A shopping-mall operator needs a self-driving delivery robot that carries goods from shops to customers through crowded halls. The goods stay locked away until the right customer enters a code. The compartment then opens and shuts by itself, without hurting a hand left in the way.

The operator runs the fleet and pays for every repair. Scuffed outer parts must be replaceable singly, and technicians must reach fuses and circuit boards without lifting the machine. If power fails, staff with a key must still open the compartment and push the robot away. Anyone nearby must be able to stop it, and it must hold itself on a ramp when switched off. It is a mid-priced product.

It works indoors on hard floors, among people, with ramps and sills built to accessibility rules, and shows messages on a friendly face. It recharges at the operator's existing docks, which have an infrared beacon and two sprung contacts, 116 and 154 mm above the floor, giving 16 A.

| Target | Value |
|---|---|
| Yearly volume | 200 |
| Payload | 30 kg |
| Parcel that must fit | 350 × 240 × 300 mm |
| Loading height | at most 750 mm |
| Floor area | at most 600 × 600 mm |
| Height, closed | at most 900 mm |
| Mass, empty | at most 60 kg |
| Speed | 1.2 m/s |
| Ramp | 1:12 |
| Sill, from rest | 13 mm, bevelled 1:2 |
| Emergency stop, level, full load | within 0.6 m |
| Run time, driving 30 % of it | 22 h |
| Recharge | within 4 h |
| Closing force on a hand | at most 75 N |
| Prising at the locked compartment | 250 N |
| Pull at the top | 100 N, no overturning |

## Design

I start with the loads. With an empty mass of 52 kg to aim for and 30 kg of goods, 82 kg moves at 1.2 m/s. A 1:12 ramp pulls it back with 82 × 9.81 × 0.083 = 67 N. An emergency stop has to absorb 0.5 × 82 × 1.2² = 59 J. The other hard cases come from people: a 100 N pull at the top, and 250 N of prising at the lock.

A door in the front would compete with the face and need clear floor to swing. I open the compartment upward instead. The bin is 390 × 270 mm at its floor and 331 mm deep, and one reaches in over a rim at 662 mm. The battery and drives go under it, where their weight belongs. That gives three levels: a 6 mm steel base plate at 70 mm, a 3 mm steel deck under the bin at 311 mm, and a 3 mm aluminium top frame at 644 mm. Sawn 20 mm aluminium profile stands between them. A welded frame would do the same job but needs a fixture and straightening; flat laser-cut plates carry their own hole positions.

**Keeping weight on the driven wheels**

Two driven wheels on one axis let the robot turn on the spot, with casters front and rear. On a rigid base the driven wheels would hang free in a dip, so both of them and the front caster sit on one passive rocker. The body rests on the rocker's pivot and on two rear casters.

The pivot's place decides the grip. I put it 44 mm ahead of the axle and 92 mm behind the front caster's contact. My mass estimate puts 483 N on the loaded pivot, and the rocker itself weighs 112 N. The driven wheels then carry (483 × 92 + 112 × 119) / 136 = 425 N, about half the total. A pivot midway between axle and caster would leave them about 318 N. Further back would add grip, but the body would lift off its rear casters sooner in braking.

The rocker swings 6.5° each way. Rubber buffers stand clear for the first 4.4° nose up, so ramps do not unload the wheels, and a 13 mm sill only just brings the buffers into contact. It is a cranked plate of 6 mm steel under two milled aluminium carriers, whose acetal bushes turn on 12 mm pins.

For the drive I buy 170 mm hub servo motors, 5 N m rated and 12 N m peak. A separate gearmotor for each wheel would add gears and a coupling to maintain. The ramp needs 67 × 0.085 / 2 = 2.8 N m a wheel. On the bevelled sill the loaded wheels touch 38 mm ahead of the axle, which raises their load to 425 × 136 / 98 = 590 N, and they need 590 × sin 26.6° = 264 N. The motors give only 282 N at peak; the tyres pass 317 N at a friction of 0.6. Each 16 mm axle overhangs its carrier by 49 mm, and half of 425 N bends it to about 29 MPa.

Each motor has a 5 N m brake that springs apply when current goes. Together they give 2 × 5 / 0.085 = 118 N at the floor, 1.8 times the ramp's pull. They stop the loaded robot in 59 / 118 = 0.50 m plus their closing time. Downhill only 51 N is left, so speed there has to be held to 0.8 m/s.

**A lid that cannot press hard**

The lid's weight gives 3.2 N m about its hinge when shut. A worm gearmotor lifts it through a 20-tooth pinion and a 54-tooth sector, with 6 N m rated at the lid. If the motor also drove it shut, 6 N m at the rear seam, 30 mm from the hinge, would pinch with 200 N. So the pinion sits on a roller clutch that grips only to lift, and the lid falls shut as the motor runs back. A torsion spring takes most of the weight and leaves 0.6 to 1.4 N m. The worst pinch is then 1.4 / 0.03 = 47 N. A hand can always raise an unlocked lid.

Two solenoid bolts catch steel strikers under the lid. For a dead battery, one key cylinder in the back draws both bolts by cable, and a second lifts both wheel brakes.

**A day on one charge**

The robot draws about 53 W standing and 86 W driving, so 63 W on average. A 25.9 V, 60 Ah pack gives 1,554 × 0.9 / 63 = 22 h; 50 Ah would stop at 18.5 h. Two nickel-plated copper strips at the dock's heights take the 16 A, and an infrared receiver above them finds its beacon. A 4 mm steel bracket behind them bears the push of both motors.

The computer, wheel driver, lidar, depth camera, range sensors, sonars, displays and router are bought. Two boards are our own, for power and for control. A fan in the base draws air through a filter, and it leaves by slots in the back. The stop button, also on the back, cuts the current to the drive contactor, the brakes and the lid motor, and leaves the computer on.

Motor leads leave through the hollow axles and loop to the driver with slack for the rocker. Head and lock cables climb the front uprights, and those of the lid drive and keypad the rear ones.

**Skins for 200 a year**

Moulds for injecting body panels this large would have few parts to pay for them. I form the shells from ABS sheet, to walls of 3 mm, and rout them. Forming asks for shapes that leave the tool in one direction, so the seams lie where each shell releases. Separate front, rear, skirt, side panels and wheel covers also keep one scuff from costing the whole skin. Formed shells vary, so M4 screws hold them through 5.6 mm holes, and a shell can be shifted 0.8 mm to even its seams. The face bezel and the button panel lie behind their shells on four pin-hex M4 screws each. The heads show, but bonded in, both would be thrown out with a scuffed shell.

Small covers and blocks are powder-printed nylon, which needs no tool. The bin is rotationally moulded HDPE. It stands on rubber pads with 5.6 mm round it in the frame, because that process holds size loosely.

**Building it and getting back in**

Assembly runs upward: rear casters, rocker, motors from below, base units, skirt and wheel covers, electronics tray, battery, deck, top frame with lid drive, shells, bin, rim, side panels, lid. In service the open lid uncovers the side panels' screws, and behind the panels lie fuses and boards. The battery is slower: the rear shell, the charging block and a strap come off first. I accept that for an unbroken back.

**Check against the brief**

- Payload, 30 kg: met; it bends the deck to about 40 MPa, and the steel yields at 235.
- Parcel: met, with 390 × 270 × 331 mm inside. Loading height: met, 662 mm.
- Floor area: met, 540 wide and about 534 long over forehead and stop button. The longer back below makes that 584, and 550 at the height of a bumper, which may then stand out 25 mm at each end. Height: met, 781 mm over the ears. Mass: met as drawn, 52 kg; the changes below must stay within 8 kg, and are still to be added up.
- Speed: met, 135 rpm on 170 mm wheels.
- Ramp: met, 118 N of braking against 67 N. That leaves 51 N downhill, so from 0.8 m/s the robot stops in 26 / 51 = 0.51 m plus closing time.
- Sill: to be tested. The front caster's spring pack clears 13 mm by only 1.5 mm, and a square sill can only be taken rolling. The motors' peak is just 7 % above the need, so stronger ones have to be worked out first.
- Emergency stop: 0.50 m plus closing time, to be tested; at full speed the 0.1 m left over passes in 0.08 s. It slows the robot at 118 / 82 = 1.4 m/s²; I estimate that the rear casters lift at about 1.8 with the load high and forward. Brakes of 6 N m would stop it in 0.42 m, but at 1.7 m/s², and that margin is too thin. The driver's own ramps are held to 1.5 m/s².
- Run time: 22 h by calculation on a new pack, with no margin for ageing or added sensors, so a larger pack has to be worked out, then tested. Recharge: 54 Ah / 16 A = 3.4 h switched off. Standing switched on, the robot takes 2 A of that, which makes it 3.9 h; with the slower end of the charge, or a larger pack, it may pass 4 h, so the computer must sleep at the dock; to be tested.
- Closing force: 47 N by calculation, to be tested.
- Prising: to be tested. The striker's foot has a 6.5 mm lever to its first screw, which gives about 230 MPa at the hole, close to yield even before its notch effect. The striker must become 3 mm thick, which brings that to about 100 MPa.
- Pull at the top: missed when empty. After the robot has backed away, its rear casters point forward and touch the floor only 119 mm behind my estimate of the centre of mass. That gives 510 × 0.119 = 61 N m against 73 N m, so a backward pull tips it at about 84 N. At the ears the pull makes 78 N m, so the rear casters must move back by over 78 / 510 − 0.119 = 0.034 m, and the base plate and rear shell must grow back with them to give them room. At 50 mm the weight holds 510 × 0.169 = 86 N m; the new centre of mass has to be checked. Pulled forward, the body nods on its rocker first, and that too is to be tested; level, 510 × 0.179 = 91 N m holds it, and what the nod takes off must be worked out. Sideways, the tyres' middles hold at most 510 × 0.161 = 82 N m, and less with a rear caster turned inward, so a wider caster spacing must be worked out as well.
- Code: met, typed on the touch display on the hinge cover. Key access, and fuses and boards without lifting: met. Single panels: met for the sides, and for the front and rear shells, whose face bezel and button panel unscrew. The skirt takes its glued sonars with it, and the lid's skin its ribs, liner and ears, so there it is missed. The sonar sleeves must be screwed in instead, on lugs that follow the skirt's curve both ways. The keypad, sonars, face window and forehead strap, now glued to their neighbours, need screws or clips too, and the liner needs holes to reach the ears' screws. The lid needs its bond for stiffness: would the operator accept it as one spare? The screws of the skirt and wheel covers lie under the deck, so changing those in service is to be tested.
- Volume: the processes suit 200 a year. Price: not costed, which must be done before release.

There is no contact bumper and no separate drop sensor, so stairheads must be kept out of its routes. A bumper round the body, with a gap as wide as the dock at the charging strips, must trip the brakes, and drop sensors must see an edge from beyond the stopping distance; drawing over 0.5 W, they would break the 22 h. The only stop button is on the back, and someone in front has to reach round for it, so the stop for anyone nearby is missed. A second one must go on the front, with its contacts in series with the first one's; its place within reach beside the face and the run of its lead have to be worked out.

**Still able to tip, fall or run on**

None of these changes is in the model yet. Release waits for the casters, longer back, bumper, drop sensors, front stop button, screwed sonar sleeves and other glued parts, liner holes, striker, motors and pack, and for the tests, the costing and the operator's answer on the lid.

design.py (build123d, millimetres) builds the pieces and their assembly, and ends with product, the parts list, where each made piece names the folder of its shop programs. Its other words: bodies: what moves as one, the first standing still; joins: how the copies of a body hold; joints: a tree, each at 0 in the pose drawn; flexible: thin and springy; stops: copies that meet at the end of a range; couples: gears, screws, belts and cables; rolls: how it runs on the floor; springs: their two ends; cables: drawn only; order: each copy with the way it comes from, and how far; show: about six seconds of the product at work; along: threaded on before the wire is fixed; bends: pressed aside as the other moves; carries: the load of its use; yearly: how many are made in a year; spec: the ratings, loads, sizes and flows of such a product; drives: what moves each axis; tools: tool points with their payload; harnesses: wires and cables with their ends, holds and runs, cut to length. Part 1 of 4:

FILE: design.py
"""Indoor delivery robot: two braked hub motors and the front caster on a rocker, two rear casters, a locked compartment under a powered lid."""
import functools
import math
from collections import defaultdict
from contextlib import contextmanager

from build123d import *


# ---------------------------------------------------------------- body
# Control rows of the body: z, half width, front, rear, y of the widest line, fullness in front and behind.
ROWS = [(26, 168, 156, 158, 0, 3.7, 3.6), (35, 217, 204, 207, 0, 3.7, 4.0), (62, 243, 226, 230, 0, 3.7, 4.2),
        (107, 259, 239, 243, 0, 3.6, 4.3), (171, 267, 246, 248, 0, 3.6, 4.3), (260, 270, 248, 250, 0, 3.6, 4.3),
        (380, 270, 249, 251, 0, 3.6, 4.3), (499, 270, 249, 251, 0, 3.6, 4.3), (593, 265, 244, 249, 0, 3.6, 4.4),
        (650, 259, 239, 245, 0, 3.6, 4.4), (683, 249, 226, 240, 3, 3.5, 4.5), (704, 229, 196, 223, 15, 3.3, 4.5),
        (718, 201, 143, 201, 28, 3.0, 4.4), (726, 153, 74, 172, 40, 2.8, 4.0), (728, 75, -5, 120, 52, 2.5, 3.1)]
WALL, THIN, BOND, SEAM, OVAL_GAP, SENSOR_GAP, LID_GAP = 3, 2, 0.1, 2, 0.3, 0.5, 3.5
BOTTOM, SKIRT_TOP, FRONT_BOTTOM, PANEL_BOTTOM, SHELL_TOP = 30, 163.5, 166.5, 170, 649
RIM_BOTTOM, RIM_TOP, RIM_REAR, LID_EDGE = 650, 662, 121, 663.5
FRONT_SEAM, REAR_SEAM, PANEL_CORNER = -107, 118, 45
LID_REAR = 116  # set with a 3 mm shim, it swings 1.4 clear of the rear shell
SKIRT_END, SKIRT_LIP, REAR_END, COVER_END = -98, 9, 68, 200
COVER_Y, COVER_Z, COVER_R, ARCH_R = -18, 111, 100, 103.5
NOTCH_HALF, NOTCH_TOP = 72, 74
SEAM_LAP, SEAM_FRONT, SEAM_FLAT = 8, -240.7, 3  # the strip that closes the skirt's seam from behind
SEAM_BENDS = [(1600, 1.5), (490, 6), (290, 9), (190, 11.5), (133, 50)]  # outer radius and angle, from its middle outward
TYRE_NOTCH = (68, 170, 6)  # in the skirt's lip, ahead of the tyres
REAR_NOTCH = (368, 422, 55)  # room for the rear casters
VENTS = [(0, 380 + 16 * k) for k in range(4)]  # air outlet in the back
VENT = (140, 7)

# ---------------------------------------------------------------- face and head
OVAL, OVAL_Z, WINDOW = (366, 168), 474, 266
OVAL_SCREWS, OVAL_BOSS_Y = [(x, OVAL_Z + z) for x in (-80, 80) for z in (-90.5, 90.5)], -228
FITTING_BOSS = 14  # for the screws that hold the face oval and the service panel behind their shells
DISPLAY_Y, DISPLAY_HOLES = -225, [(x, OVAL_Z + z) for x in (-140, 140) for z in (-50, 50)]
DISPLAY_HOLE = 4  # in the display's flange: the M3 screws have room for the printed oval's scatter of 0.7 from corner to corner
SENSOR_HALF, SENSOR_BOTTOM, SENSOR_Z, SENSOR_BACK = 155, 581, 605, -227
OBLONG, RANGER_X, CAMERA_X = (182, 41), 112, -60
INSERT_HOLES = [(x, SENSOR_Z + z) for x in (-92, 92) for z in (-18, 18)]
CAMERA_HOLES = [(CAMERA_X + x, SENSOR_Z - 1) for x in (-12, 12)]
PANEL_LUGS = [(-78, -215), (78, -215)]
DEPTH_CAMERA, DEPTH_TILT, DEPTH_PITCH = (60, 17, 20), 35, 45
DEPTH_PLACE = Pos(0, -242, 599) * Rot(90 + DEPTH_TILT, 0, 0)
BROW_HALF, BROW_BOTTOM, BROW_BACK, BROW_BEVEL, BROW_COVE = 128, 639, -210, 30, 6
BROW_HOLES = [(x, -216) for x in (-102, -50, 50, 102)]
TOWER_HALF, TOWER_TOP, TOWER_BACK, TOWER_CHIN = 34, 737, -187, -241
TOWER_STEP, TOWER_HOLES, TOE_Y, TOE_HALF, TOE_GRIP = -221, [(-24, -227), (24, -227)], -196, 14, 5
STRAP_LINE = [(-245, 735), (-259, 714), (-267, 686), (-266, 659), (-254, 634)]
LIDAR_Y, LIDAR_Z, LIDAR_PITCH, LIDAR_BASE = -215, 700, 40, (50, 50, 3)
SONAR_Z, SONAR_TILT, SONAR_BORE, SONAR_HOLE = 114, 11, 16.2, {"Sonar sleeve": 32, "Ringed sleeve": 38}
SONARS = {-118: "Ringed sleeve", -41: "Sonar sleeve", 41: "Sonar sleeve", 118: "Ringed sleeve"}
EAR_Y, EAR_X, EAR_SCREWS = (22, 80), 177, (36, 66)
HOOD_HALF, HOOD_TOP, HOOD_KNEE, HOOD_REAR, HOOD_R, HOOD_SLOPE, HOOD_WALL = 84, 741, 124, 212, 42, 16, 2.5
PAD_PLACE = Pos(0, HOOD_KNEE, HOOD_TOP) * Rot(-HOOD_SLOPE, 0, 0) * Pos(0, 46, 0)
SERVICE, SERVICE_Z, SERVICE_Y = (150, 64, 16), 560, 242  # a shallow dish: the stop button stands 16 proud of the skin
SERVICE_SCREWS, SERVICE_BOSS_Y = [(x, SERVICE_Z + z) for x in (-55, 55) for z in (-38.5, 38.5)], 233
BUTTON_X = 48

# ---------------------------------------------------------------- frame
BASE_Z, BASE_T, DECK_Z, FRAME_Z, DECK_T = 70, 6, 311, 644, 3
EDGE_BREAK = 0.3  # round the base plate and its wheel openings, on both faces
BASE_TOP, DECK_TOP, FRAME_TOP = BASE_Z + BASE_T, DECK_Z + DECK_T, FRAME_Z + DECK_T
PLATE_INSET, PAD_T, BIN_PAD_T, BIN_PADS = 7, 3, 5, (-160, -53, 53, 160)
LOWER_UPRIGHTS = [(s * x, y) for s in (-1, 1) for x, y in ((175, -140), (192, 140))]
TRAY_POSTS = [(s * x, y) for s in (-1, 1) for x, y in ((108, -114), (62, 30))]
SIDE_UPRIGHTS = [(x, -46) for x in (-220, 220)]  # they take the lock's pull, and a hand that leans on the rim
UPPER_UPRIGHTS = [(x, y) for x in (-160, 160) for y in (-190, 190)] + SIDE_UPRIGHTS
PROFILE_CORE, PROFILE_TAP = 4.2, 14
DECK_GROMMETS = [(-120, -200), (0, -200), (120, -200), (-120, 150), (120, 150)]
FRAME_GROMMETS, GROMMET_HOLE = [(-100, 195), (100, 195)], 36
# Pairs of holes for cable ties: centre, pitch
DECK_TIES = {"link": ((0, -16), (0, 10)), "router": ((50, 85), (10, 0)), "keypad": ((20, 100), (10, 0)), "controller": ((-85, -120), (10, 0)),
             "lock left": ((60, -165), (0, 10)), "lock right": ((-60, -165), (0, 10))}
TRAY_TIES, TIE_HOLE = {"can": ((-90, -112), (10, 0)), "fan": ((60, 10), (0, 10))}, 4.5
BLOCK_W, BLOCK_H, BLOCK_BOSS, INSERT_HOLE, SLACK_HOLE = 20, 16, 12, 5.6, 5.6  # a shell can be shifted 0.8 each way to even its seams
DIMPLE_D, DIMPLE_DEPTH, DIMPLE_PITCH = 2.5, 0.8, 13  # drilled inside the shells for the two pips of each block
PEG_D, PEG_LENGTH, PEG_GAP, PANEL_PIVOT_X, PANEL_TILT, KEY_HOLE, DRIVER_NOTCH = 6, 8.5, 3, 232, 5, 11, 10
# The face of each block follows its shell: lean, crown, radius in plan; then the reach to its screw.
BLOCK_FACE = {"Skirt block": (-18, 0.25, 370, 18), "Cover block": (-21, 0.3, 170, 18), "Deck block": (-0.3, 0.02, 135, 39),
              "Peg block": (-0.4, 0.02, 500, 18), "Top block": (8, 0.12, 330, 18), "Corner block": (10, 0.15, 130, 18),
              "Lid block": (26.2, 0.78, 450, 18), "Nose block": (35.2, 1.1, 450, 18),
              "Base anchor": (-18, 0.25, 370, 18), "Deck anchor": (-0.4, 0.02, 500, 18), "Top anchor": (8, 0.12, 330, 18)}
# The moulded bin may be 1 % off in every size: it stands on its pads alone, with 5.6 all round in the frame and 6 under the rim.
BIN, BIN_Y, BIN_Z, BIN_DRAFT, BIN_FLANGE = (390, 270, 30), -32, DECK_TOP + BIN_PAD_T, 0.5, (420, 300, 44)
BIN_STEP, BIN_STEP_Z = 3.5, 490  # a step all round keeps the walls from warping
BIN_TOP, BIN_SEAL_T, MOUTH, FRAME_MOUTH = RIM_TOP - WALL - 6, 8, (402, 282, 36), (420, 300, 44)
TRIM_LENGTH, TRIM_LEG, TRIM_BULB = 50, 7, 5.8
TRIMS = [(0, -30), (0, 30), (90, 32), (180, -90), (180, 90), (270, -32)]  # turn from the mouth's rear edge, place along that edge
RIM_HOLES = [(x, y) for x in (-218, 218) for y in (-66, 40)]
STEEL, ALUMINIUM, SHEET_ALUMINIUM = "mild steel S235", "aluminium 6061-T6", "aluminium 5052-H32"
CLEAR, PITCH = {3: 3.4, 4: 4.5, 5: 5.5, 6: 6.6}, {3: 0.5, 4: 0.7, 5: 0.8, 6: 1.0}
CLINCH_HOLE, STANDOFF_HOLE = {3: 4.2, 4: 5.4}, {3: 4.2, 4: 7.1}

# ---------------------------------------------------------------- running gear
WHEEL_X, WHEEL_Y, WHEEL_R, TREAD = 161, -24, 85, 50
AXLE_D, AXLE_FLATS, CAP_CIRCLE = 16, 14, 40
BRAKE_D, BRAKE_END, AXLE_END = 88, 46, 83  # inboard of the wheel's middle
# The rocker carries both drive wheels and the front caster, and the body hangs from its pivot. The pivot lies low and near the axles, so the
# drive wheels bear half the weight and keep it as they brake, yet far enough forward for the body to stay on its rear casters
PIVOT_Y, PIVOT_Z, PIVOT_PIN, NOSE_DOWN, NOSE_UP = -68, 90, (12, 40), 6.5, 6.5
ROCKER_Z, ROCKER_NECK, CRANK_Y, CRANK_ANGLE, ROCKER_TAIL = 52, 60, -114, 30, (44, 10)
CARRIER_X, CARRIER_W, CARRIER_Y, CARRIER_FILLET, FOOT_REAR = 94, 36, (-88, 32), 4, -48
# Rubber stops under the carriers' tails: they stand clear for 4.4 degrees, so the drive wheels keep their load at ramps and sills
BUFFER, BUFFER_Y, BUFFER_STUD, BUFFER_GAP = (20, 15), 20, (6, 10), 7.5
FOOT_Z, CARRIER_Z, TAIL_Z, CARRIER_TOP, TAIL_LENGTH = ROCKER_Z + BASE_T, 86, BASE_TOP + BUFFER[1] + BUFFER_GAP, 110, 32
FOOT_PITCH, FOOT_TAP, FOOT_PIN_PITCH, FOOT_PIN_DEPTH = (20, 22), 13, 28, 17
AXLE_CAP, AXLE_SLOT, CLAMP_PITCH, CLAMP_TAP = (CARRIER_W, 44, 19), (16.2, 6), (20, 30), 16
BUSH_BORE, BUSH_D, BUSH_LENGTH, BUSH_FLANGE, PRESS, PIN_PRESS = 12.15, 16, 16, (25, 2), 0.06, 0.03  # pressing closes a bush's bore by 0.07
PIVOT_BLOCK_T, PIVOT_FOOT, PIVOT_POST, PIVOT_FILLET, PIVOT_PITCH, END_PLAY = 20, (64, 10), 26, 5, 50, 0.3
PIVOT_BLOCK_X = CARRIER_X - CARRIER_W / 2 - BUSH_FLANGE[1] - END_PLAY - PIVOT_BLOCK_T / 2
BRAKE_ROOM, LEAD_NOTCH = 8, (40, 20, 8)  # round each brake as the rocker swings; in the base plate, for the motor's lead
WHEEL_SLOT, HOUSING_X, HOUSING, HOUSING_DRAFT, HOUSING_EARS = (68, 194, 8), 164, (78, 198, 105), 3, (156, 220)  # ears: x, pitch
CASTER_WINDOW, NECK_WINDOW_Y, CASTER_HOUSING_H = (108, 78, 8), -120, 23
CASTERS = {"left": (130, 156), "right": (-130, 156), "front": (0, -178)}
CASTER_R, TRAIL, CASTER_TOP, CASTER_PITCH, CASTER_PLATE = 25, 18, (100, 56, 6), (84, 40), 5
CASTER_CLEAR, CASTER_STUD_H, CASTER_SEAT_T, DAMPER_LENGTH = 14.5, 2.5, 3, 24  # the spring pack leads the wheels, and passes over a 13 mm sill
DAMPER_Z = CASTER_CLEAR + CASTER_STUD_H + CASTER_SEAT_T

# ---------------------------------------------------------------- lid drive
HINGE_Y, HINGE_Z, LID_OPEN, LID_STOP = 146, 712, 80, 82
SHAFT_D, SHAFT_BORE, SHAFT_LENGTH, JOURNAL_D, JOURNAL_LENGTH, PIN_D = 11.96, 12, 148, 11.85, 16, 4
ARM_X, ARM_T, ARM_NECK, ARM_FOOT, ARM_HOLES, HUB_R = 53, 10, (44, 53), 10, (22, 104), 11
STOP_PIN, STOP_R, STOP_ANGLE, STOP_SLOT = (8, 24), 22, -14, 8.4  # a pin in each arm runs in a slot of its hinge block: 910 N each at 40 N m
BEARING_X, BEARING_T, BEARING_TOP, BEARING_FOOT, BEARING_HOLES, HOOD_SCREW_Y = 66, 12, 722, 10, (129, 186), 158
HINGE_BUSH_D, HINGE_BUSH_FLANGE = 15, (20, 1.8)
MODULE, SECTOR_TEETH, PINION_TEETH, GEAR_WIDTH, BACKLASH, SECTOR_SPAN = 1.25, 54, 20, 8, 0.15, range(-1, 15)
CLUTCH_D, MOTOR_SHAFT_D, MOTOR_BOSS = 14, 10, 15  # HFL1022 roller clutch: its 5.3 N m are 1.7 times the slip clutch's setting
PINION_HUB, PINION_BORE = (21, 14), CLUTCH_D - 0.02  # seat N6, as the drawn cup needs in steel
CLIP, CLIP_X = (8, 16, 1), (-5.2, 18.2)  # DIN 6799 8
# The counterbalance gives 2.2 N m with the lid shut and 0.4 with it open. Of the lid's 3.2 N m it leaves 0.6 to 1.4, and about 0.9 to latch it.
SPRING_WIRE, SPRING_D, SPRING_PITCH, SPRING_TURNS, SPRING_WIND, SPRING_END_X = 3, 20, 3.4, 10, 98, 45
SPRING_LEG, SPRING_LEAN, SPRING_TOE, SPRING_KNEE_R, SPRING_PIN, ARBOR = 21, 15, (639, 656), 6, (8, 32), (15, 12.2, 43.4)
PINION_Z = HINGE_Z - MODULE * (SECTOR_TEETH + PINION_TEETH) / 2
SHEET_T, BEND_R = 2, 2
MOTOR_X, MOTOR_BRACKET_Y, MOTOR_BRACKET_TOP, MOTOR_BRACKET_END = -15, (126, 190), 703, 8
MOTOR_FOOT_HOLES = [(-2, 132), (-2, 184)]
MOTOR_HOLES = [(HINGE_Y + y, PINION_Z + z) for y in (-11, 22) for z in (-9, 9)]
END_SWITCHES = [(HINGE_Y + y, HINGE_Z - 17) for y in (-8, 8)]  # the sector uncovers one about 12 degrees before each end, where the motor slows
BULKHEAD_Y, BULKHEAD_FOOT_X, BULKHEAD_END, BULKHEAD_HOLES = 122.5, (80, 215), 143, [(x, 135) for x in (-200, -95, 95, 200)]
ARM_SLOT, SECTOR_SLOT = (ARM_T + 3, 663), (GEAR_WIDTH + 4, 682)  # in the bulkhead: width, lower end
LINER_Z, GASKET_T, GASKET_W = 665.4, 4.8, 5  # soft open-cell foam, 2 kPa: it holds the strikers up by 1.1 at most, and the bolts catch within 2.5
RIB_Y, RIB_X = {"Front rib": -86, "Middle rib": 4, "Rear rib": 96}, (0, 40, 80, 112, 144, 164, 184, 200, 216)
LOCK_X, STRIKER_Y, STRIKER_W, STRIKER_TIP, STRIKER_END, BOLT_Z, BOLT_TRAVEL = 230, -106, 14, 621, -78, 631, 10
STRIKER_EYE, STRIKER_HOLES, LOCK_HOLES, FRAME_SLOT, RIM_SLOT = (10, 11, 0.6), (-98.5, -84), (-124, -92, -66), (-116, -101), (-120, -78)
LOCKS = {"lock": ("bolt", LOCK_X), "second lock": ("second bolt", -LOCK_X)}
# Two key cylinders in the back work without power: one draws both bolts of the lid, the other lifts both brakes.
RELEASES, RELEASE_Y, RELEASE_BARREL, RELEASE_HEAD, RELEASE_DEPTH = [(26, 620), (-26, 620)], 224, (16, 14), (22, 23), 36
RELEASE_BRACKET, RELEASE_SCREWS, BOWDEN_D = (92, 28, 40), [(-36, 206), (36, 206)], 4
LOCK_SEAT, BRAKE_SEAT = (6.5, 49, -12), (58, 3 - BRAKE_END)  # of the cables: on a lock; on a brake's lever, radius and place on the axle

# ---------------------------------------------------------------- electrics
BATTERY, BATTERY_Y, STRAP_Y, STRAP_W, STRAP_HOLE_X, STRAP_END, TRAY_LIP = (238, 150, 160), 121, 104, 30, 137, 148, 20
STRAP_TOP = BASE_TOP + SHEET_T + BATTERY[2] + 2 + SHEET_T
TRAY, TRAY_Y, TRAY_Z, TRAY_T, AIR_WAY = (452, 164, 10), -42, 192, 2.5, (100, 100, 10)
TRAY_TOP, TRAY_TONGUES, BOARD_Z, BOARD_T = TRAY_Z + TRAY_T, (526, 40, 6), TRAY_Z + 10, 1.6
POWER_BOARD, POWER_AT, CONTROL_BOARD, CONTROL_AT = (136, 156), (152, -42), (110, 90), (-150, -42)
COMPUTER_AT, COMPUTER_PITCH = (0, -62), (142, 80)
DRIVER_AT, DRIVER_PITCH = (0, -137), (140, 60)
CONTACTOR_AT, CONTACTOR_PITCH = (120, -150), (58, 0)
SPEAKER_AT, SPEAKER_PITCH = (-116, -156), (44, 44)
FAN_AT, FAN_PITCH = (0, 10), (50, 50)  # 60 mm fan
ROUTER_AT, ROUTER_PITCH = (0, 178), (0, 92)
CHARGE_FACE, CHARGE_Z, CHARGE_Y, CHARGE_T = (140, 100, 10), 151, 246, 5
# A steel bracket takes the push of the dock: 282 N stress it to about half its yield point.
DOCK_T, DOCK_Y, DOCK_FOOT_W, DOCK_POST_W, DOCK_LEVELS = 4, (200, 228), 80, 42, (94, 108, 166)
CHARGE_HOLES, CHARGE_RIB_X = [(x, 210) for x in (-28, 0, 28)], 18
BOND_SCREW = (-55, 206)  # ties the frame to the minus strip
STRIP, STRIP_T, STRIP_Z, STUD_X, STUD_HOLE, STUD_SINK = (120, 18), 3, (116, 154), 30, 4.1, 7.6
DOCK_SCREWS = [(0, z) for z in STRIP_Z]
REAR_SENSOR_Z, REAR_SONAR_X, REAR_SONAR_SPLAY = 183, 48, 15
# Nets of the boards' sockets, from pin 1
LINK_NETS = ["+24V", "GND", "DOCKED", "AMPS", "BRAKES_OFF", "DRIVE_ON", "UNLOCK", "LOCKED", "ENABLE", "RELEASE", "COIL",
             "PRECHARGE", "VOLTS", "MOTOR_VOLTS"]
BUTTON_NETS = ["LOGIC", "SWITCHED", "+24V", "COIL", "+24V", "ENABLE", "+24V", "PUSHED"]
LID_NETS = ["LID_A", "LID_B", "+24V", "GND", "LID_SHUT", "+24V", "GND", "LID_OPEN"]
LOCK_NETS = [["+24V", "LOCK_LOW", "LOCK_LOOP", "LOCKED"], ["+24V", "LOCK_LOW", "GND", "LOCK_LOOP"]]
BRAKE_NETS, CAN_NETS = ["BRAKE", "BRAKE_LOW"], ["CAN_H", "CAN_L", "GND", "ENABLE", "GND"]
BUS_NETS = ["+5V", "GND", "RS485_A", "RS485_B"]

X, Y, Z = Vector(1, 0, 0), Vector(0, 1, 0), Vector(0, 0, 1)
CUT, KEEP = Mode.SUBTRACT, Mode.INTERSECT
STANDING = (Align.CENTER, Align.CENTER, Align.MIN)


# ================================================================ features
def slab(x, y, z, mode=Mode.ADD):
    """A box between two values on each axis."""
    with Locations((min(x), min(y), min(z))):
        Box(*(abs(b - a) for a, b in (x, y, z)), align=Align.MIN, mode=mode)


def rods(points, along, d, length, mode=Mode.ADD):
    with Locations(*[Plane(Vector(p), z_dir=along).location for p in points]):
        Cylinder(d / 2, length, align=STANDING, mode=mode)


def holes(points, along, d, depth):
    rods(points, along, d, depth, CUT)


def circles(points, d, mode=CUT):
    with Locations(*points):
        Circle(d / 2, mode=mode)


def grid(centre, pitch):
    """The corners of a rectangular hole pattern; a pitch of 0 gives a pair."""
    return sorted({(centre[0] + i * pitch[0] / 2, centre[1] + j * pitch[1] / 2) for i in (-1, 1) for j in (-1, 1)})


def at_z(points, z):
    return [(x, y, z) for x, y in points]


def at_y(points, y):
    return [(x, y, z) for x, z in points]


def at_x(points, x):
    return [(x, y, z) for y, z in points]


def facing(y):
    """The upright sketch plane at y, seen from the front."""
    return Plane.XZ.offset(-y)


def grown(size, by):
    return (size[0] + 2 * by, size[1] + 2 * by, *(r + by for r in size[2:]))


def turned(*outline):
    """A solid of revolution about z from (radius, z) corners."""
    with BuildPart() as part:
        with BuildSketch(Plane.XZ):
            Polygon(*outline, align=None)
        revolve(axis=Axis.Z)
    return part.part


def ring(outside, bore, z0, z1):
    return turned((bore / 2, z0), (outside / 2, z0), (outside / 2, z1), (bore / 2, z1))


# ================================================================ the skin
def row(u):
    """The body's section at u, on a cubic B-spline over the control rows."""
    net = [[2 * a - b for a, b in zip(*ROWS[:2])], *ROWS, [2 * b - a for a, b in zip(*ROWS[-2:])]]
    k = min(max(int(u), 0), len(ROWS) - 2)
    t = u - k
    weights = ((1 - t) ** 3, 3 * t ** 3 - 6 * t * t + 4, -3 * t ** 3 + 3 * t * t + 3 * t + 1, t ** 3)
    return [sum(w * v for w, v in zip(weights, column)) / 6 for column in zip(*net[k:k + 4])]


def squircle(across, along, n):
    """1 on the section's outline; front and back are more bowed than the sides."""
    return abs(across) ** (1.1 + 0.45 * n) + abs(along) ** n


def root(rising, low, high):
    for _ in range(36):
        middle = (low + high) / 2
        low, high = (low, middle) if rising(middle) > 0 else (middle, high)
    return low


def level(z):
    return root(lambda u: row(u)[0] - z, 0, len(ROWS) - 1)


def spot(u, turn):
    z, half, front, rear, widest, n_front, n_rear = row(u)
    c, s = math.cos(turn), math.sin(turn)
    reach, n = (rear - widest, n_rear) if s > 0 else (front + widest, n_front)
    q = root(lambda q: squircle(q * c, q * s, n) - 1, 0.9, 1.5)
    return Vector(half * q * c, widest + reach * q * s, z)


def outside(p):
    _, half, front, rear, widest, n_front, n_rear = row(level(p.Z))
    reach, n = (rear - widest, n_rear) if p.Y > widest else (front + widest, n_front)
    return squircle(p.X / half, (p.Y - widest) / reach, n) - 1


def on_skin(start, way):
    """Where a line from inside meets the skin, and the outward normal there."""
    start = Vector(start)
    p = start + way * root(lambda t: outside(start + way * t), 0, 300)
    return p, Vector(*(outside(p + e * 0.05) - outside(p - e * 0.05) for e in (X, Y, Z))).normalized()


TURNS = [math.pi * k / 16 for k in range(32)]


def hoop(points):
    """A smooth closed section through evenly spread points."""
    heading = ((points[1] - points[-1]) * 8 - points[2] + points[-2]) / 12
    return Wire([Edge.make_spline([*points, points[0]], [heading, heading], parameters=list(range(len(points) + 1)), scale=False)])


@functools.cache
def skin(inset=0):
    """The whole body as one solid, or the room that lies inset inside it."""
    last, sections = 2 * (len(ROWS) - 1), []
    for k in range(last + 1):
        u, points = k / 2, []
        for t in TURNS:
            normal = (spot(u, t + 0.01) - spot(u, t - 0.01)).cross(spot(u + 0.01, t) - spot(u - 0.01, t)).normalized()
            p = spot(u, t) - normal * inset
            points.append(Vector(p.X, p.Y, {0: ROWS[0][0] + inset, last: ROWS[-1][0] - inset}.get(k, p.Z)))
        sections.append(hoop(points))
    return Solid.make_loft(sections)


def plan_points(z, inset):
    u = level(z)
    return [spot(u, t) - (spot(u, t + 0.01) - spot(u, t - 0.01)).cross(Z).normalized() * inset for t in TURNS]


def plan(z, inset=PLATE_INSET):
    """A plate's outline in arcs, inset from the skin at that height."""
    points = [(round(p.X, 1), round(p.Y, 1)) for p in plan_points(z, inset)]
    with BuildSketch() as sketch:
        with BuildLine():
            for k in range(0, len(points), 2):
                ThreePointArc(points[k - 1], points[k], points[k + 1])
        make_face()
    return sketch.sketch


def wall_only():
    """Keeps what lies within the shell's wall."""
    add(skin(), mode=KEEP)
    add(skin(WALL), mode=CUT)


@functools.cache
def block_place(kind, x, y, z):
    """A fixing block against the inside of the shell; an x or y of +-1 names the side."""
    way = X * x if abs(x) == 1 else Y * y
    p, normal = on_skin((x, y, z), way)
    out = Vector(normal.X, normal.Y, 0).normalized()
    return Plane(p - out * (WALL + 0.09) / normal.dot(out), x_dir=-out, z_dir=Z).location


ON_BASE, ON_DECK, ON_FRAME, ON_LINER = (z + BLOCK_H / 2 for z in (BASE_TOP, DECK_TOP, FRAME_TOP, LINER_Z + SHEET_T))
OVER_DECK, UNDER_FRAME = ON_DECK + PEG_GAP, FRAME_Z - BLOCK_H / 2
SIDES = {"Left": 1, "Right": -1}
# Blocks bonded inside each shell; the rear shell is screwed from outside to anchors on the frame
BLOCKS = {
    "Skirt": [b for s in (-1, 1) for b in (("Skirt block", 95 * s, -1, ON_BASE), ("Cover block", s, -134, ON_BASE))],
    "Front shell": [b for s in (-1, 1) for b in (("Deck block", s, -180, ON_DECK), ("Corner block", s, -150, UNDER_FRAME))],
    "Rear shell": [b for s in (-1, 1) for b in (("Base anchor", 110 * s, 1, ON_BASE), ("Deck anchor", 110 * s, 1, ON_DECK),
                                                ("Top anchor", 135 * s, 1, ON_FRAME))],
    "Lid": [("Lid block", s, y, ON_LINER) for s in (-1, 1) for y in (-58, 80)] + [("Nose block", 60 * s, -1, ON_LINER) for s in (-1, 1)],
    **{f"{side} wheel cover": [("Cover block", s, COVER_Y + y, ON_BASE) for y in (-48, 48)] for side, s in SIDES.items()},
    **{f"{side} side panel": [(kind, s, y, z) for kind, z in (("Peg block", OVER_DECK), ("Top block", UNDER_FRAME))
                              for y in (-40, 70)] for side, s in SIDES.items()},
}


def block_hole(block):
    p = (block_place(*block) * Pos(BLOCK_FACE[block[0]][3], 0, 0)).position
    return p.X, p.Y


def block_holes(*heights, shells=BLOCKS):
    return [block_hole(b) for shell in shells for b in BLOCKS[shell] if b[3] in heights]


def block_face(kind):
    """The middle of a block's face, with z out through the shell."""
    return Rot(0, BLOCK_FACE[kind][0] - 90, 0)


def dimples(shell):
    return [Plane(block_place(*b) * block_face(b[0]) * Pos(*p)) for b in BLOCKS[shell] for p in grid((0, 0), (0, DIMPLE_PITCH))]


def drill_dimples(shell):
    with Locations(*[dimple.location for dimple in dimples(shell)]):
        Cylinder(DIMPLE_D / 2, 2 * DIMPLE_DEPTH, mode=CUT)


def rear_screws():
    """On the outside of the rear shell, over its anchors."""
    return [Plane(block_place(*b) * block_face(b[0])).offset(WALL + 1.5 * BOND) for b in BLOCKS["Rear shell"]]


def panel_screws():
    """Two hold each side panel; a key reaches them through the rim once the lid is open."""
    return block_holes(UNDER_FRAME, shells=[f"{side} side panel" for side in SIDES])


def front_screws():
    """They hold the front shell to the deck; a long driver reaches them through notches in the top frame."""
    return block_holes(ON_DECK, shells=["Front shell"])


def sonar_place(x):
    p, normal = on_skin((x, 0, SONAR_Z), -Y)
    return Plane(p, x_dir=Z.cross(normal), z_dir=normal)


def ear_screws(side):
    return [on_skin((side * EAR_X, y, LID_EDGE), Z) for y in EAR_SCREWS]


def fitting_screws(points, way):
    """On the outside of a shell, over the bosses of the fitting behind it."""
    return [Plane(p + normal * 0.06, z_dir=normal) for p, normal in (on_skin((x, 0, z), way) for x, z in points)]


def drill_screws(screws, d, depth):
    with Locations(*[screw.location for screw in screws]):
        Cylinder(d / 2, 2 * depth, mode=CUT)


def eared(outline, points):
    """A flange's outline with room for its screws."""
    with BuildSketch() as sketch:
        add(outline)
        circles(points, FITTING_BOSS + 2, Mode.ADD)
    return sketch.sketch


# ================================================================ openings in the shells
def oval(gap=0):
    with BuildSketch() as sketch:
        with Locations((0, OVAL_Z)):
            SlotOverall(*grown(OVAL, gap))
    return sketch.sketch


def rounded(size, centre, gap=0):
    with BuildSketch() as sketch:
        with Locations(centre):
            RectangleRounded(*grown(size, gap))
    return sketch.sketch


def window(gap):
    """The clear part of the face, whose corners follow the oval."""
    with BuildSketch() as sketch:
        add(oval(gap - 2))
        Rectangle(WINDOW + 2 * gap, 2000, mode=KEEP)
        fillet([v for v in sketch.vertices() if abs(v.X) > WINDOW / 2 - 8], 8 + gap)
    return sketch.sketch


def sensor_outline(gap=0):
    top, low = SENSOR_HALF + gap + 2, SENSOR_HALF + gap - 7
    with BuildSketch() as sketch:
        Polygon((-low, SENSOR_BOTTOM - gap), (low, SENSOR_BOTTOM - gap), (top, SHELL_TOP + 20), (-top, SHELL_TOP + 20), align=None)
        fillet(sketch.vertices().group_by(Axis.Y)[0], 42 + gap)
    return sketch.sketch


def caster_notch():
    with BuildSketch() as sketch:
        Polygon((-NOTCH_HALF - 28, BOTTOM - 20), (NOTCH_HALF + 28, BOTTOM - 20), (0, NOTCH_TOP + 10), align=None)
        fillet(sketch.vertices().sort_by(Axis.Y)[-1], 45)
    return sketch.sketch


def skirt_floor():
    with BuildSketch() as sketch:
        add(plan(BOTTOM, SKIRT_LIP))
        for side in (-1, 1):
            add(rounded(TYRE_NOTCH, (side * HOUSING_X, WHEEL_Y)))
    return sketch.sketch


def rear_notch():
    return rounded(REAR_NOTCH, (0, 0))


def rear_openings():
    with BuildSketch() as sketch:
        add(rounded(SERVICE, (0, SERVICE_Z), 0.4))
        add(rounded(CHARGE_FACE, (0, CHARGE_Z), 1))
        with Locations(*VENTS):
            SlotOverall(*VENT)
        circles(RELEASES, RELEASE_HEAD[0] + 3, Mode.ADD)
    return sketch.sketch


def arch(radius=ARCH_R):
    with BuildSketch() as sketch:
        circles([(COVER_Y, COVER_Z)], 2 * radius, Mode.ADD)
    return sketch.sketch


def side_field(gap, front, top):
    """The side panel's field, with its round lower rear corner."""
    rear, low = REAR_SEAM - SEAM / 2 + gap, PANEL_BOTTOM - gap
    with BuildSketch() as sketch:
        Polygon((front, low), (rear, low), (rear, top), (front, top), align=None)
        fillet(sketch.vertices().group_by(Axis.Y)[0].sort_by(Axis.X)[-1], PANEL_CORNER + gap)
    return sketch.sketch


def side_outline():
    with BuildSketch() as sketch:
        add(side_field(0, FRONT_SEAM + SEAM / 2, SHELL_TOP))
        add(arch(), mode=CUT)
    return sketch.sketch


def side_opening():
    with BuildSketch() as sketch:
        add(side_field(SEAM, 0, 800))
        add(arch())
    return sketch.sketch


def hood_opening():
    return rounded((2 * HOOD_HALF, 240, 5), (0, HOOD_REAR - 120), 0.5)


def tower_notch(gap):
    return rounded((2 * (TOWER_HALF + gap), 120, 3.5), (0, TOWER_BACK + gap - 60))


def hood_notch():
    return rounded((2 * HOOD_HALF + 5, 60, 3.5), (0, HINGE_Y - HOOD_R - 0.5 + 30))


def brow_wedge(gap):
    """The bevelled gap in the front of the rim, which the brow fills."""
    rise = math.tan(math.radians(BROW_BEVEL))
    with BuildPart() as part:
        for z in (SHELL_TOP + 0.5, RIM_TOP + 1):
            with BuildSketch(Plane.XY.offset(z)):
                add(rounded((2 * (BROW_HALF + gap), 100 + 2 * gap, 0), (0, BROW_BACK - 50), (z - SHELL_TOP) * rise))
        loft()
    return part.part


def lock_slots(front, rear):
    """A striker swings in from the front; in the rim the slot also clears its foot."""
    with BuildSketch() as sketch:
        with Locations(*grid((0, (front + rear) / 2), (2 * LOCK_X, 0))):
            RectangleRounded(STRIKER_W + 3, rear - front, 3.5)
    return sketch.sketch


# ================================================================ formed shells
def make_front_shell():
    with BuildPart() as part:
        slab((-300, 300), (-300, FRONT_SEAM - SEAM / 2), (FRONT_BOTTOM, SHELL_TOP))
        extrude(Plane.XZ * oval(OVAL_GAP), 300, mode=CUT)
        extrude(Plane.XZ * sensor_outline(SENSOR_GAP), 300, mode=CUT)
        wall_only()
        drill_dimples("Front shell")
        drill_screws(fitting_screws(OVAL_SCREWS, -Y), SLACK_HOLE, 2 * WALL)
    return part.part


def make_skirt():
    with BuildPart() as part:
        slab((-300, 300), (-300, SKIRT_END), (BOTTOM, SKIRT_TOP))
        extrude(Plane.XZ * caster_notch(), 300, mode=CUT)
        extrude(skirt_floor(), BOTTOM + 20, dir=Z, mode=CUT)
        extrude(Plane.YZ * arch(), 300, both=True, mode=CUT)
        wall_only()
        for x, sleeve in SONARS.items():
            mouth = sonar_place(x)
            holes([mouth.origin + mouth.z_dir * 5], -mouth.z_dir, SONAR_HOLE[sleeve], 15)
        drill_dimples("Skirt")
    return part.part


def make_seam_strip():
    """A flat strip, bent warm to the inside of the skirt."""
    with BuildPart() as part:
        with BuildSketch(Plane.XY.offset(SKIRT_TOP - SEAM_LAP)):
            with BuildLine():
                run = PolarLine((0, SEAM_FRONT + THIN / 2), SEAM_FLAT / 2, 0)
                for radius, angle in SEAM_BENDS:
                    arc = JernArc(run @ 1, run % 1, radius - THIN / 2, angle)
                    run = Line(arc @ 1, arc @ 1 + (arc % 1) * SEAM_FLAT)
            trace(line_width=THIN)
            mirror(about=Plane.YZ)
        extrude(amount=FRONT_BOTTOM - SKIRT_TOP + 2 * SEAM_LAP, dir=Z)
    return part.part


def make_rear_shell():
    with BuildPart() as part:
        slab((-300, 300), (REAR_END, 300), (BOTTOM, 750))
        extrude(Plane.YZ * side_opening(), 300, both=True, mode=CUT)
        extrude(rear_notch(), BASE_Z, mode=CUT)
        extrude(Plane.XZ * rear_openings(), -300, mode=CUT)
        extrude(Plane.XY.offset(690) * hood_opening(), 70, mode=CUT)
        wall_only()
        with Locations(*[screw.location for screw in rear_screws() + fitting_screws(SERVICE_SCREWS, Y)]):
            Cylinder(SLACK_HOLE / 2, 4 * WALL, mode=CUT)
    return part.part


@functools.cache
def make_left_side_panel():
    with BuildPart() as part:
        extrude(Plane.YZ.offset(200) * side_outline(), 100)
        wall_only()
        drill_dimples("Left side panel")
    return part.part


@functools.cache
def make_left_wheel_cover():
    with BuildPart() as part:
        extrude(Plane.YZ.offset(COVER_END) * arch(COVER_R), 100)
        wall_only()
        drill_dimples("Left wheel cover")
    return part.part


def other_hand(piece):
    with BuildPart() as part:
        mirror(piece, Plane.YZ)
    return part.part


def make_right_side_panel():
    return other_hand(make_left_side_panel())


def make_right_wheel_cover():
    return other_hand(make_left_wheel_cover())


def make_lid():
    with BuildPart() as part:
        slab((-300, 300), (-300, LID_REAR), (LID_EDGE, 750))
        extrude(Plane.XY * tower_notch(LID_GAP), 800, mode=CUT)
        extrude(Plane.XY * hood_notch(), 800, mode=CUT)
        wall_only()
        for p, normal in ear_screws(1) + ear_screws(-1):
            holes([p + normal * 2], -normal, CLEAR[3], 8)
        drill_dimples("Lid")
    return part.part


def lid_rib(name):
    """Stands across the liner and is bonded to it and to the crown, so that the lid is a stiff box"""
    def height(x):
        rays = [Axis((x, y, LINER_Z), Z) for y in (RIB_Y[name], RIB_Y[name] + WALL)]
        return round(min(max(p.Z for p, _ in skin(WALL + BOND).find_intersection_points(ray)) for ray in rays) - LINER_Z - SHEET_T, 2)

    top = [(x, height(x)) for x in RIB_X]
    with BuildPart() as part:
        with BuildSketch():
            with BuildLine():
                for a, b, c in zip(top[::2], top[1::2], top[2::2]):
                    Line(a, c) if a[1] - c[1] < BOND else ThreePointArc(a, b, c)
                Polyline(top[-1], (RIB_X[-1], 0), (0, 0), top[0])
            make_face()
            if RIB_Y[name] > ARM_HOLES[0]:
                add(rounded((ARM_T, 2 * ARM_FOOT, 0), (ARM_X, 0), 1.5), mode=CUT)
            mirror(about=Plane.YZ)
        extrude(amount=WALL, dir=Z)
    return part.part


def make_front_rib():
    return lid_rib("Front rib")


def make_middle_rib():
    return lid_rib("Middle rib")


def make_rear_rib():
    return lid_rib("Rear rib")


def rim_body(inset, bottom):
    with BuildPart() as part:
        top = RIM_TOP - inset
        add(Solid.make_loft([hoop([Vector(p.X, p.Y, z) for p in plan_points(z, inset)]) for z in (bottom, top)], ruled=True))
        fillet(part.edges().sort_by(Axis.Z)[-1], 6 - inset)
    return part.part


def make_rim():
    with BuildPart() as part:
        add(rim_body(0, RIM_BOTTOM))
        add(rim_body(WALL, RIM_BOTTOM - 6), mode=CUT)
        slab((-300, 300), (RIM_REAR, 300), (600, 700), CUT)
        for side in (-1, 1):
            extrude(Plane.XY * rim_corner(side), 700, mode=CUT)
        extrude(Plane.XY * rounded(MOUTH, (0, BIN_Y)), 700, mode=CUT)
        extrude(Plane.XY * tower_notch(1), 700, mode=CUT)
        extrude(Plane.XY * lock_slots(*RIM_SLOT), 700, mode=CUT)
        add(brow_wedge(0), mode=CUT)
        holes(at_z(RIM_HOLES, RIM_TOP), -Z, CLEAR[4], WALL)
        holes(at_z(panel_screws(), RIM_TOP), -Z, KEY_HOLE, WALL)
    return part.part


def rim_corner(side):
    """The band ends at the side panel's rear edge."""
    return rounded((60, 40, 4), (side * 255, REAR_SEAM - SEAM / 2 + 20))


def bin_body(wall, margin):
    """The bin's inside grown by wall, on a plate that stands margin beyond its flange."""
    floor, ledge, top = BIN_Z + WALL - wall, BIN_STEP_Z - 0.4 * wall, BIN_TOP - wall
    with BuildPart() as part:
        for z, out in ((floor, 0), (ledge, 0), (ledge + BIN_STEP, BIN_STEP), (top, BIN_STEP)):
            with BuildSketch(Plane.XY.offset(z)):
                add(rounded(BIN, (0, BIN_Y), wall + out + (z - floor) * math.tan(math.radians(BIN_DRAFT))))
        loft(ruled=True)
        fillet(part.edges().group_by(Axis.Z)[0], 12 + wall)
        with Locations((0, BIN_Y, top)):
            Box(*grown(BIN_FLANGE[:2], margin), 12, align=STANDING)
        under_plate = part.faces().filter_by(Plane.XY).sort_by(Axis.Z)[1]
        fillet(under_plate.inner_wires()[0].edges(), 6 - wall)
    return part.part


def make_cargo_bin():
    with BuildPart() as part:
        add(bin_body(WALL, 0))
        add(bin_body(0, 5), mode=CUT)
        extrude(rounded(BIN_FLANGE, (0, BIN_Y)), 700, mode=KEEP)
    return part.part


def housing_body(wall):
    wide, long, high = HOUSING
    with BuildPart() as part:
        with BuildSketch(Plane((HOUSING_X, 0, BASE_TOP))):
            Rectangle(wide + 2 * wall, long + 2 * wall)
        extrude(amount=high + wall, taper=HOUSING_DRAFT)
        fillet(part.edges().filter_by(Axis.X).group_by(Axis.Z)[-1], WHEEL_R + 5 + wall)
        fillet([e for e in part.edges().filter_by(Axis.X, reverse=True) if e.center().Z > BASE_TOP + 1], 6 + wall)
    return part.part


def housing_flange():
    ear_x, pitch = HOUSING_EARS
    with BuildSketch() as sketch:
        add(rounded((*HOUSING[:2], 6), (HOUSING_X, 0), THIN + 2))
        add(rounded((12, pitch + 12, 5), (ear_x, 0)))
        fillet([v for v in sketch.vertices() if abs(v.X - ear_x) < 7 and abs(v.Y) < pitch / 2], 3.5)
    return sketch.sketch


def brake_arch():
    return rounded((BRAKE_D + 2 * BRAKE_ROOM - 4, BRAKE_D, 24), (0, WHEEL_R + 4), 5)


def make_wheel_housing():
    """Keeps what the tyre throws out of the electrics bay"""
    with BuildPart() as part:
        add(housing_body(THIN))
        extrude(Plane.XY.offset(BASE_TOP) * housing_flange(), THIN)
        add(housing_body(0), mode=CUT)
        extrude(Plane.YZ * brake_arch(), HOUSING_X, mode=CUT)
        holes(at_z(grid((HOUSING_EARS[0], 0), (0, HOUSING_EARS[1])), BASE_TOP), Z, CLEAR[4], THIN)
    return part.part


def make_face_window():
    with BuildPart() as part:
        extrude(facing(-200) * window(-OVAL_GAP), 100)
        wall_only()
    return part.part


# ================================================================ printed covers and fittings
def flanged(outline, flange, y, way):
    """A solid from y out to the skin, with a flange that is screwed behind the shell."""
    with BuildPart() as back:
        extrude(facing(y) * flange, 100, dir=way)
        add(skin(WALL + BOND), mode=KEEP)
    with BuildPart() as part:
        extrude(facing(y) * outline, 100, dir=way)
        add(skin(), mode=KEEP)
        add(back.part)
    return part.part


def make_face_oval():
    with BuildPart() as part:
        add(flanged(oval(), eared(oval(6), OVAL_SCREWS), -200, -Y))
        with BuildPart(mode=CUT):  # hollow behind, but for the frame that carries the display
            slab((-220, 220), (-260, -190), (360, 590))
            extrude(facing(DISPLAY_Y) * window(-3.5), 50, mode=CUT)
            holes(at_y(DISPLAY_HOLES, DISPLAY_Y), -Y, 10, 50)
            holes(at_y(OVAL_SCREWS, OVAL_BOSS_Y), -Y, FITTING_BOSS, 50)
            add(skin(WALL + THIN), mode=KEEP)
        with BuildPart(mode=CUT):  # rebate for the window
            extrude(facing(-200) * window(0), 100)
            add(skin(WALL + 0.02), mode=CUT)
        extrude(facing(-200) * window(-5), 100, mode=CUT)
        holes(at_y(DISPLAY_HOLES, DISPLAY_Y), -Y, 4, 6.5)
        drill_screws(fitting_screws(OVAL_SCREWS, -Y), INSERT_HOLE, WALL + 9.5)
    return part.part


def brow_outline(gap):
    rise = math.tan(math.radians(BROW_BEVEL))
    low, top = (BROW_HALF + gap + (z - SHELL_TOP) * rise for z in (BROW_BOTTOM - gap, RIM_TOP))
    with BuildSketch() as sketch:
        Polygon((-low, BROW_BOTTOM - gap), (low, BROW_BOTTOM - gap), (top, RIM_TOP), (-top, RIM_TOP), align=None)
    return sketch.sketch


def make_sensor_panel():
    with BuildPart() as part:
        extrude(facing(-200) * sensor_outline(), 60)
        slab((-200, 200), (-270, -190), (SHELL_TOP + 0.5, 700), CUT)
        extrude(facing(-200) * brow_outline(0), 60, mode=CUT)
        add(skin(), mode=KEEP)
        with BuildPart(mode=CUT):  # hollow behind, but for the pad that carries the sensors
            slab((-200, 200), (-270, -190), (570, 660))
            extrude(facing(SENSOR_BACK) * rounded((250, 52, 20), (0, SENSOR_Z + 3)), 50, mode=CUT)
            add(skin(WALL), mode=KEEP)
        for x, y in PANEL_LUGS:
            slab((x - 6, x + 6), (SENSOR_BACK - 2, y + 6), (FRAME_Z - 14, FRAME_Z))
        holes(at_z(PANEL_LUGS, FRAME_Z), -Z, 4, 8)
        holes(at_y(INSERT_HOLES, SENSOR_BACK), -Y, 2.3, 7.5)
        for y, flare in ((SENSOR_BACK, -4), (-235, -4), (-245, 2)):
            with BuildSketch(facing(y)):
                with Locations((0, SENSOR_Z)):
                    SlotOverall(*grown(OBLONG, flare))
        loft(ruled=True, mode=CUT)
        with Locations(*[Pos(x, SENSOR_BACK, SENSOR_Z - 1) * Rot(90, 0, 0) for x in (-RANGER_X, RANGER_X)]):
            add(turned((0, -1), (6.2, -1), (6.2, 2), (12, 2), (16, 14), (0, 14)), mode=CUT)
    return part.part

def make_sensor_insert():
    wide, high, deep = DEPTH_CAMERA
    with BuildPart() as part:
        extrude(facing(SENSOR_BACK + WALL) * rounded((196, 46, 5), (0, SENSOR_Z)), WALL)
        with BuildSketch(facing(SENSOR_BACK)):
            with Locations((0, SENSOR_Z)):
                SlotOverall(*grown(OBLONG, -4.4))
        extrude(amount=10)
        fillet(part.edges().group_by(Axis.Y)[0], 1.5)
        with BuildPart() as hood:  # of the depth camera
            extrude(Plane(DEPTH_PLACE) * rounded((wide + 4.6, high + 4.6, 3), (0, 0)), -deep - 2.5)
            fillet(hood.faces().sort_by(Axis(DEPTH_PLACE))[-1].edges(), 1.2)
        with BuildSketch(Plane(DEPTH_PLACE).offset(10)):
            RectangleRounded(wide + 0.6, high + 0.6, 2)
        extrude(amount=-deep - 10, mode=CUT)
        with BuildSketch(Plane(DEPTH_PLACE)):
            RectangleRounded(18, 11, 2)
            circles(grid((0, 0), (DEPTH_PITCH, 0)), CLEAR[3], Mode.ADD)
        extrude(amount=-40, mode=CUT)
        with BuildSketch(Plane(DEPTH_PLACE).offset(-deep - 2.5)):
            Rectangle(wide, high)
        extrude(amount=-20, mode=CUT)
        holes([(CAMERA_X, SENSOR_BACK + WALL, SENSOR_Z - 1)], -Y, 12.5, 20)
        with Locations(Pos(CAMERA_X, SENSOR_BACK - 10, SENSOR_Z - 1) * Rot(90, 0, 0)):  # the lens looks out of a shallow funnel
            Cone(6, 9, 3, mode=CUT)
        holes(at_y(CAMERA_HOLES, SENSOR_BACK + WALL), -Y, 2.3, 10)
        holes([(CAMERA_X + x, SENSOR_BACK + WALL, SENSOR_Z + 11) for x in (-11, 0, 11)], -Y, 2, 20)  # microphone ports
        holes(at_y(INSERT_HOLES, SENSOR_BACK + WALL), -Y, CLEAR[3], WALL)
    return part.part


def strap_profile(inset):
    """The forehead seen from the side, from the strap's face to the back of the tower."""
    line = [(y + inset, z) for y, z in STRAP_LINE]
    with BuildSketch() as sketch:
        with BuildLine():
            Spline(*line)
            Polyline(line[-1], (TOWER_BACK, line[-1][1]), (TOWER_BACK, TOWER_TOP), (line[0][0] + 1, TOWER_TOP), line[0])
        make_face()
    return sketch.sketch


def make_brow():
    with BuildPart() as part:
        extrude(facing(BROW_BACK - 3) * brow_outline(-0.5), 50)
        add(brow_wedge(-0.6))
        slab((-150, 150), (-330, -190), (RIM_TOP, 700), CUT)
        add(skin(), mode=KEEP)
        with BuildPart(mode=CUT):
            slab((-150, 150), (-260, -190), (630, RIM_TOP - WALL))
            add(skin(WALL), mode=KEEP)
        for side in (-1, 1):  # coves blend it into the tower's cheeks
            for z in (BROW_BOTTOM + 1, SHELL_TOP + 2, RIM_TOP):
                x, y = TOWER_HALF + 0.3, on_skin((TOWER_HALF + BROW_COVE, 0, z), -Y)[0].Y + 0.3
                with BuildSketch(Plane.XY.offset(z)):
                    with Locations((side * (x + BROW_COVE / 2), y + 1.5 - BROW_COVE / 2)):
                        Rectangle(BROW_COVE, BROW_COVE)
                    circles([(side * (x + BROW_COVE + 0.6), y - BROW_COVE)], 2 * BROW_COVE)
            loft()
        slab((BROW_HOLES[1][0], BROW_HOLES[2][0]), (TOWER_STEP - 3, TOWER_STEP + 3), (RIM_BOTTOM, RIM_TOP))  # rib behind the tower's screws
        extrude(rounded((2 * TOWER_HALF + 1, 40, 2), (0, TOWER_STEP + 19.5)), RIM_TOP, mode=CUT)
        rods(at_z(BROW_HOLES, FRAME_TOP), Z, 10.5, RIM_TOP - FRAME_TOP)
        holes(at_z(BROW_HOLES + TOWER_HOLES, FRAME_TOP), Z, CLEAR[3], 20)
        holes(at_z(BROW_HOLES, FRAME_TOP + 4), Z, 6.5, 20)
    return part.part


def make_lidar_bracket():
    with BuildPart() as part:
        extrude(Plane.YZ * strap_profile(2.6), TOWER_HALF, both=True)
        fillet(part.edges().filter_by(Axis.Z).group_by(Axis.Y)[-1], 3)
        fillet(part.edges().group_by(Axis.Z)[-1].sort_by(Axis.Y)[1:], 1.5)
        slab((-40, 40), (TOWER_CHIN, -180), (600, FRAME_TOP), CUT)
        slab((-40, 40), (TOWER_CHIN, TOWER_STEP + 2), (600, RIM_TOP), CUT)
        with BuildPart(mode=CUT):  # hollow, for the lidar's lead
            extrude(Plane.YZ * strap_profile(2.6 + THIN), TOWER_HALF - THIN, both=True)
            slab((-40, 40), (-270, TOWER_BACK - THIN), (STRAP_LINE[-1][1] + THIN, TOWER_TOP - THIN), KEEP)
            slab((-40, 40), (TOWER_CHIN - THIN, TOWER_STEP), (600, RIM_TOP + THIN), CUT)
            extrude(Plane.XY.offset(LIDAR_Z - 3) * rounded(LIDAR_BASE, (0, LIDAR_Y), 0.3 + THIN), 50, mode=CUT)
            holes(at_z(TOWER_HOLES, RIM_TOP), Z, 8, 10)
        extrude(Plane.XY.offset(LIDAR_Z) * rounded(LIDAR_BASE, (0, LIDAR_Y), 0.3), 50, mode=CUT)
        holes(at_z(TOWER_HOLES, RIM_TOP), Z, 2.3, 10)
        holes(at_z(grid((0, LIDAR_Y), (LIDAR_PITCH, 0)), LIDAR_Z), -Z, CLEAR[3], 3)
        holes([(0, LIDAR_Y + 7, LIDAR_Z)], -Z, 24, 3)
        with BuildSketch(Plane.YZ):  # a toe that hooks under the top frame
            neck, tip, under, wall = TOE_Y - 0.5, TOE_Y + TOE_GRIP, FRAME_Z - 0.3, TOWER_BACK - 1
            Polygon((neck - 4, under - 4), (tip, under - 4), (tip, under - 1), (tip - 1, under), (neck, under), (neck, FRAME_TOP),
                    (wall, FRAME_TOP), (wall, FRAME_TOP + 16), (neck - 4, FRAME_TOP + 3), align=None)
        extrude(amount=TOE_HALF, both=True)
    return part.part


def make_forehead_strap():
    with BuildPart() as part:
        with BuildSketch(Plane.YZ):
            with BuildLine():
                inner = [(y + 2.5, z) for y, z in STRAP_LINE]
                Spline(*STRAP_LINE)
                Spline(*inner)
                Line(STRAP_LINE[0], inner[0])
                Line(STRAP_LINE[-1], inner[-1])
            make_face()
        extrude(amount=TOWER_HALF, both=True)
        fillet(part.edges().filter_by(GeomType.LINE, reverse=True).sort_by(Axis.Y)[:2], 1.5)
        (_, top), (_, low) = STRAP_LINE[0], STRAP_LINE[-1]
        extrude(Plane.XZ * rounded((2 * TOWER_HALF, top - low, 3), (0, (top + low) / 2), 0.1), 300, mode=KEEP)
    return part.part


@functools.cache
def make_left_ear():
    front, rear = EAR_Y
    with BuildPart() as part:
        with BuildSketch(facing(rear)):
            with BuildLine():
                ThreePointArc((154, 714), (188, 751), (208, 780))
                Polyline((208, 780), (256, 781), (256, 778.5), (226, 774))
                ThreePointArc((226, 774), (204, 746), (186, 712))
                Line((186, 712), (154, 714))
            make_face()
        extrude(amount=rear - front, dir=-Y)
        fillet(part.edges().filter_by(GeomType.CIRCLE), 1.5)
        with BuildSketch(Plane.XY.offset(700)):  # the flat tip narrows
            Polygon((140, front), (224, front), (257, front + 18), (257, rear - 12), (224, rear), (140, rear), align=None)
        extrude(amount=100, mode=KEEP)
        with BuildPart(mode=CUT):  # hollow below, with a rib at each screw
            with BuildSketch(facing(rear - THIN)):
                Polygon((152, 708), (182, 708), (194, 735), (207, 755), (193.5, 755), (179, 735), align=None)
            extrude(amount=rear - front - 2 * THIN, dir=-Y)
            for y in EAR_SCREWS:
                slab((140, 220), (y - 3.5, y + 3.5), (700, 760), CUT)
        add(skin(-0.1), mode=CUT)
        for p, normal in ear_screws(1):
            holes([p - normal], normal, 2.3, 9.5)
        holes([(220, y, 785) for y in EAR_SCREWS], (-0.55, 0, -0.83), 8, 26)
    return part.part


def make_right_ear():
    return other_hand(make_left_ear())


def hood_profile(inset):
    """The hinge cover from the side: its front is an arc about the hinge, which the lid's edge follows."""
    r, top, rear = HOOD_R - inset, HOOD_TOP - inset, HOOD_REAR - inset
    arc = [(HINGE_Y - math.sqrt(r * r - (z - HINGE_Z) ** 2), z) for z in (724 - inset, 732, top)]
    with BuildSketch() as sketch:
        with BuildLine():
            ThreePointArc(*arc)
            Polyline(arc[-1], (HOOD_KNEE, top), (rear, top - (rear - HOOD_KNEE) * math.tan(math.radians(HOOD_SLOPE))),
                     (rear, 703 - inset), (170, 718 - inset), arc[0])
        make_face()
    return sketch.sketch


def make_hinge_cover():
    screws = grid((0, HOOD_SCREW_Y), (2 * BEARING_X, 0))
    with BuildPart() as outer:
        extrude(Plane.YZ * hood_profile(0), HOOD_HALF, both=True)
        under = outer.faces().filter_by(lambda f: f.normal_at().Z < -0.5).edges()
        fillet([e for e in outer.edges() if e not in under], 5)
    with BuildPart() as part:
        add(outer.part)
        with BuildPart(mode=CUT):
            extrude(Plane.YZ * hood_profile(HOOD_WALL), HOOD_HALF - 3, both=True)
            holes(at_z(screws, BEARING_TOP), Z, 11, 20)
        rib = BULKHEAD_Y + SHEET_T + 0.5  # backs the bulkhead's top edge
        slab((ARM_T - ARM_X, ARM_X - ARM_T), (rib, rib + THIN), (HINGE_Z + 5, HOOD_TOP - 2))
        holes(at_z(screws, BEARING_TOP), Z, CLEAR[3], 20)
        holes(at_z(screws, BEARING_TOP + 3), Z, 6.5, 20)
        for size, depth in (((112.6, 74.6, 4), 1.2), ((104, 66, 1), 10)):
            extrude(Plane(PAD_PLACE) * rounded(size, (0, 0)), -depth, mode=CUT)
    return part.part


def make_gear_guard():
    """Keeps fingers from the sector where it swings through the bulkhead"""
    r, inside = HOOD_R - HOOD_WALL - BOND, SECTOR_SLOT[0] / 2
    with BuildPart() as part:
        rods([(-inside - THIN, HINGE_Y, HINGE_Z)], X, 2 * r, 2 * (inside + THIN))
        holes([(-inside, HINGE_Y, HINGE_Z)], X, 2 * (r - THIN), 2 * inside)
        slab((-20, 20), (HINGE_Y - HOOD_R, BULKHEAD_Y - 0.5), (SECTOR_SLOT[1] - 3, HOOD_TOP - 5), KEEP)
    return part.part


def make_service_panel():
    centre = (0, SERVICE_Z)
    with BuildPart() as part:
        add(flanged(rounded(SERVICE, centre), eared(rounded(SERVICE, centre, 10), SERVICE_SCREWS), SERVICE_Y - WALL, Y))
        with BuildPart(mode=CUT):
            slab((-100, 100), (200, 260), (SERVICE_Z - 60, SERVICE_Z + 60))
            extrude(facing(270) * rounded(SERVICE, centre), 80, mode=CUT)
            holes(at_y(SERVICE_SCREWS, 190), Y, FITTING_BOSS, 80)
            add(skin(WALL + THIN), mode=KEEP)
        extrude(facing(SERVICE_Y) * rounded(SERVICE, centre, -2), -50, mode=CUT)
        rods(at_y(SERVICE_SCREWS, SERVICE_BOSS_Y), Y, BLOCK_BOSS, SERVICE_Y - SERVICE_BOSS_Y)
        drill_screws(fitting_screws(SERVICE_SCREWS, Y), INSERT_HOLE, WALL + 9.5)
        holes([(0, SERVICE_Y, SERVICE_Z)], -Y, 22.4, WALL)  # IEC 60947-5-1 22 mm panel hole, with its key notch
        slab((-1.6, 1.6), (SERVICE_Y - WALL, SERVICE_Y), (SERVICE_Z, SERVICE_Z + 13), CUT)
        holes(at_y(grid(centre, (2 * BUTTON_X, 0)), SERVICE_Y), -Y, 19.4, WALL)
    return part.part


SONAR_SEAT = Pos(0, 0, -3.5) * Rot(-SONAR_TILT, 0, 0)
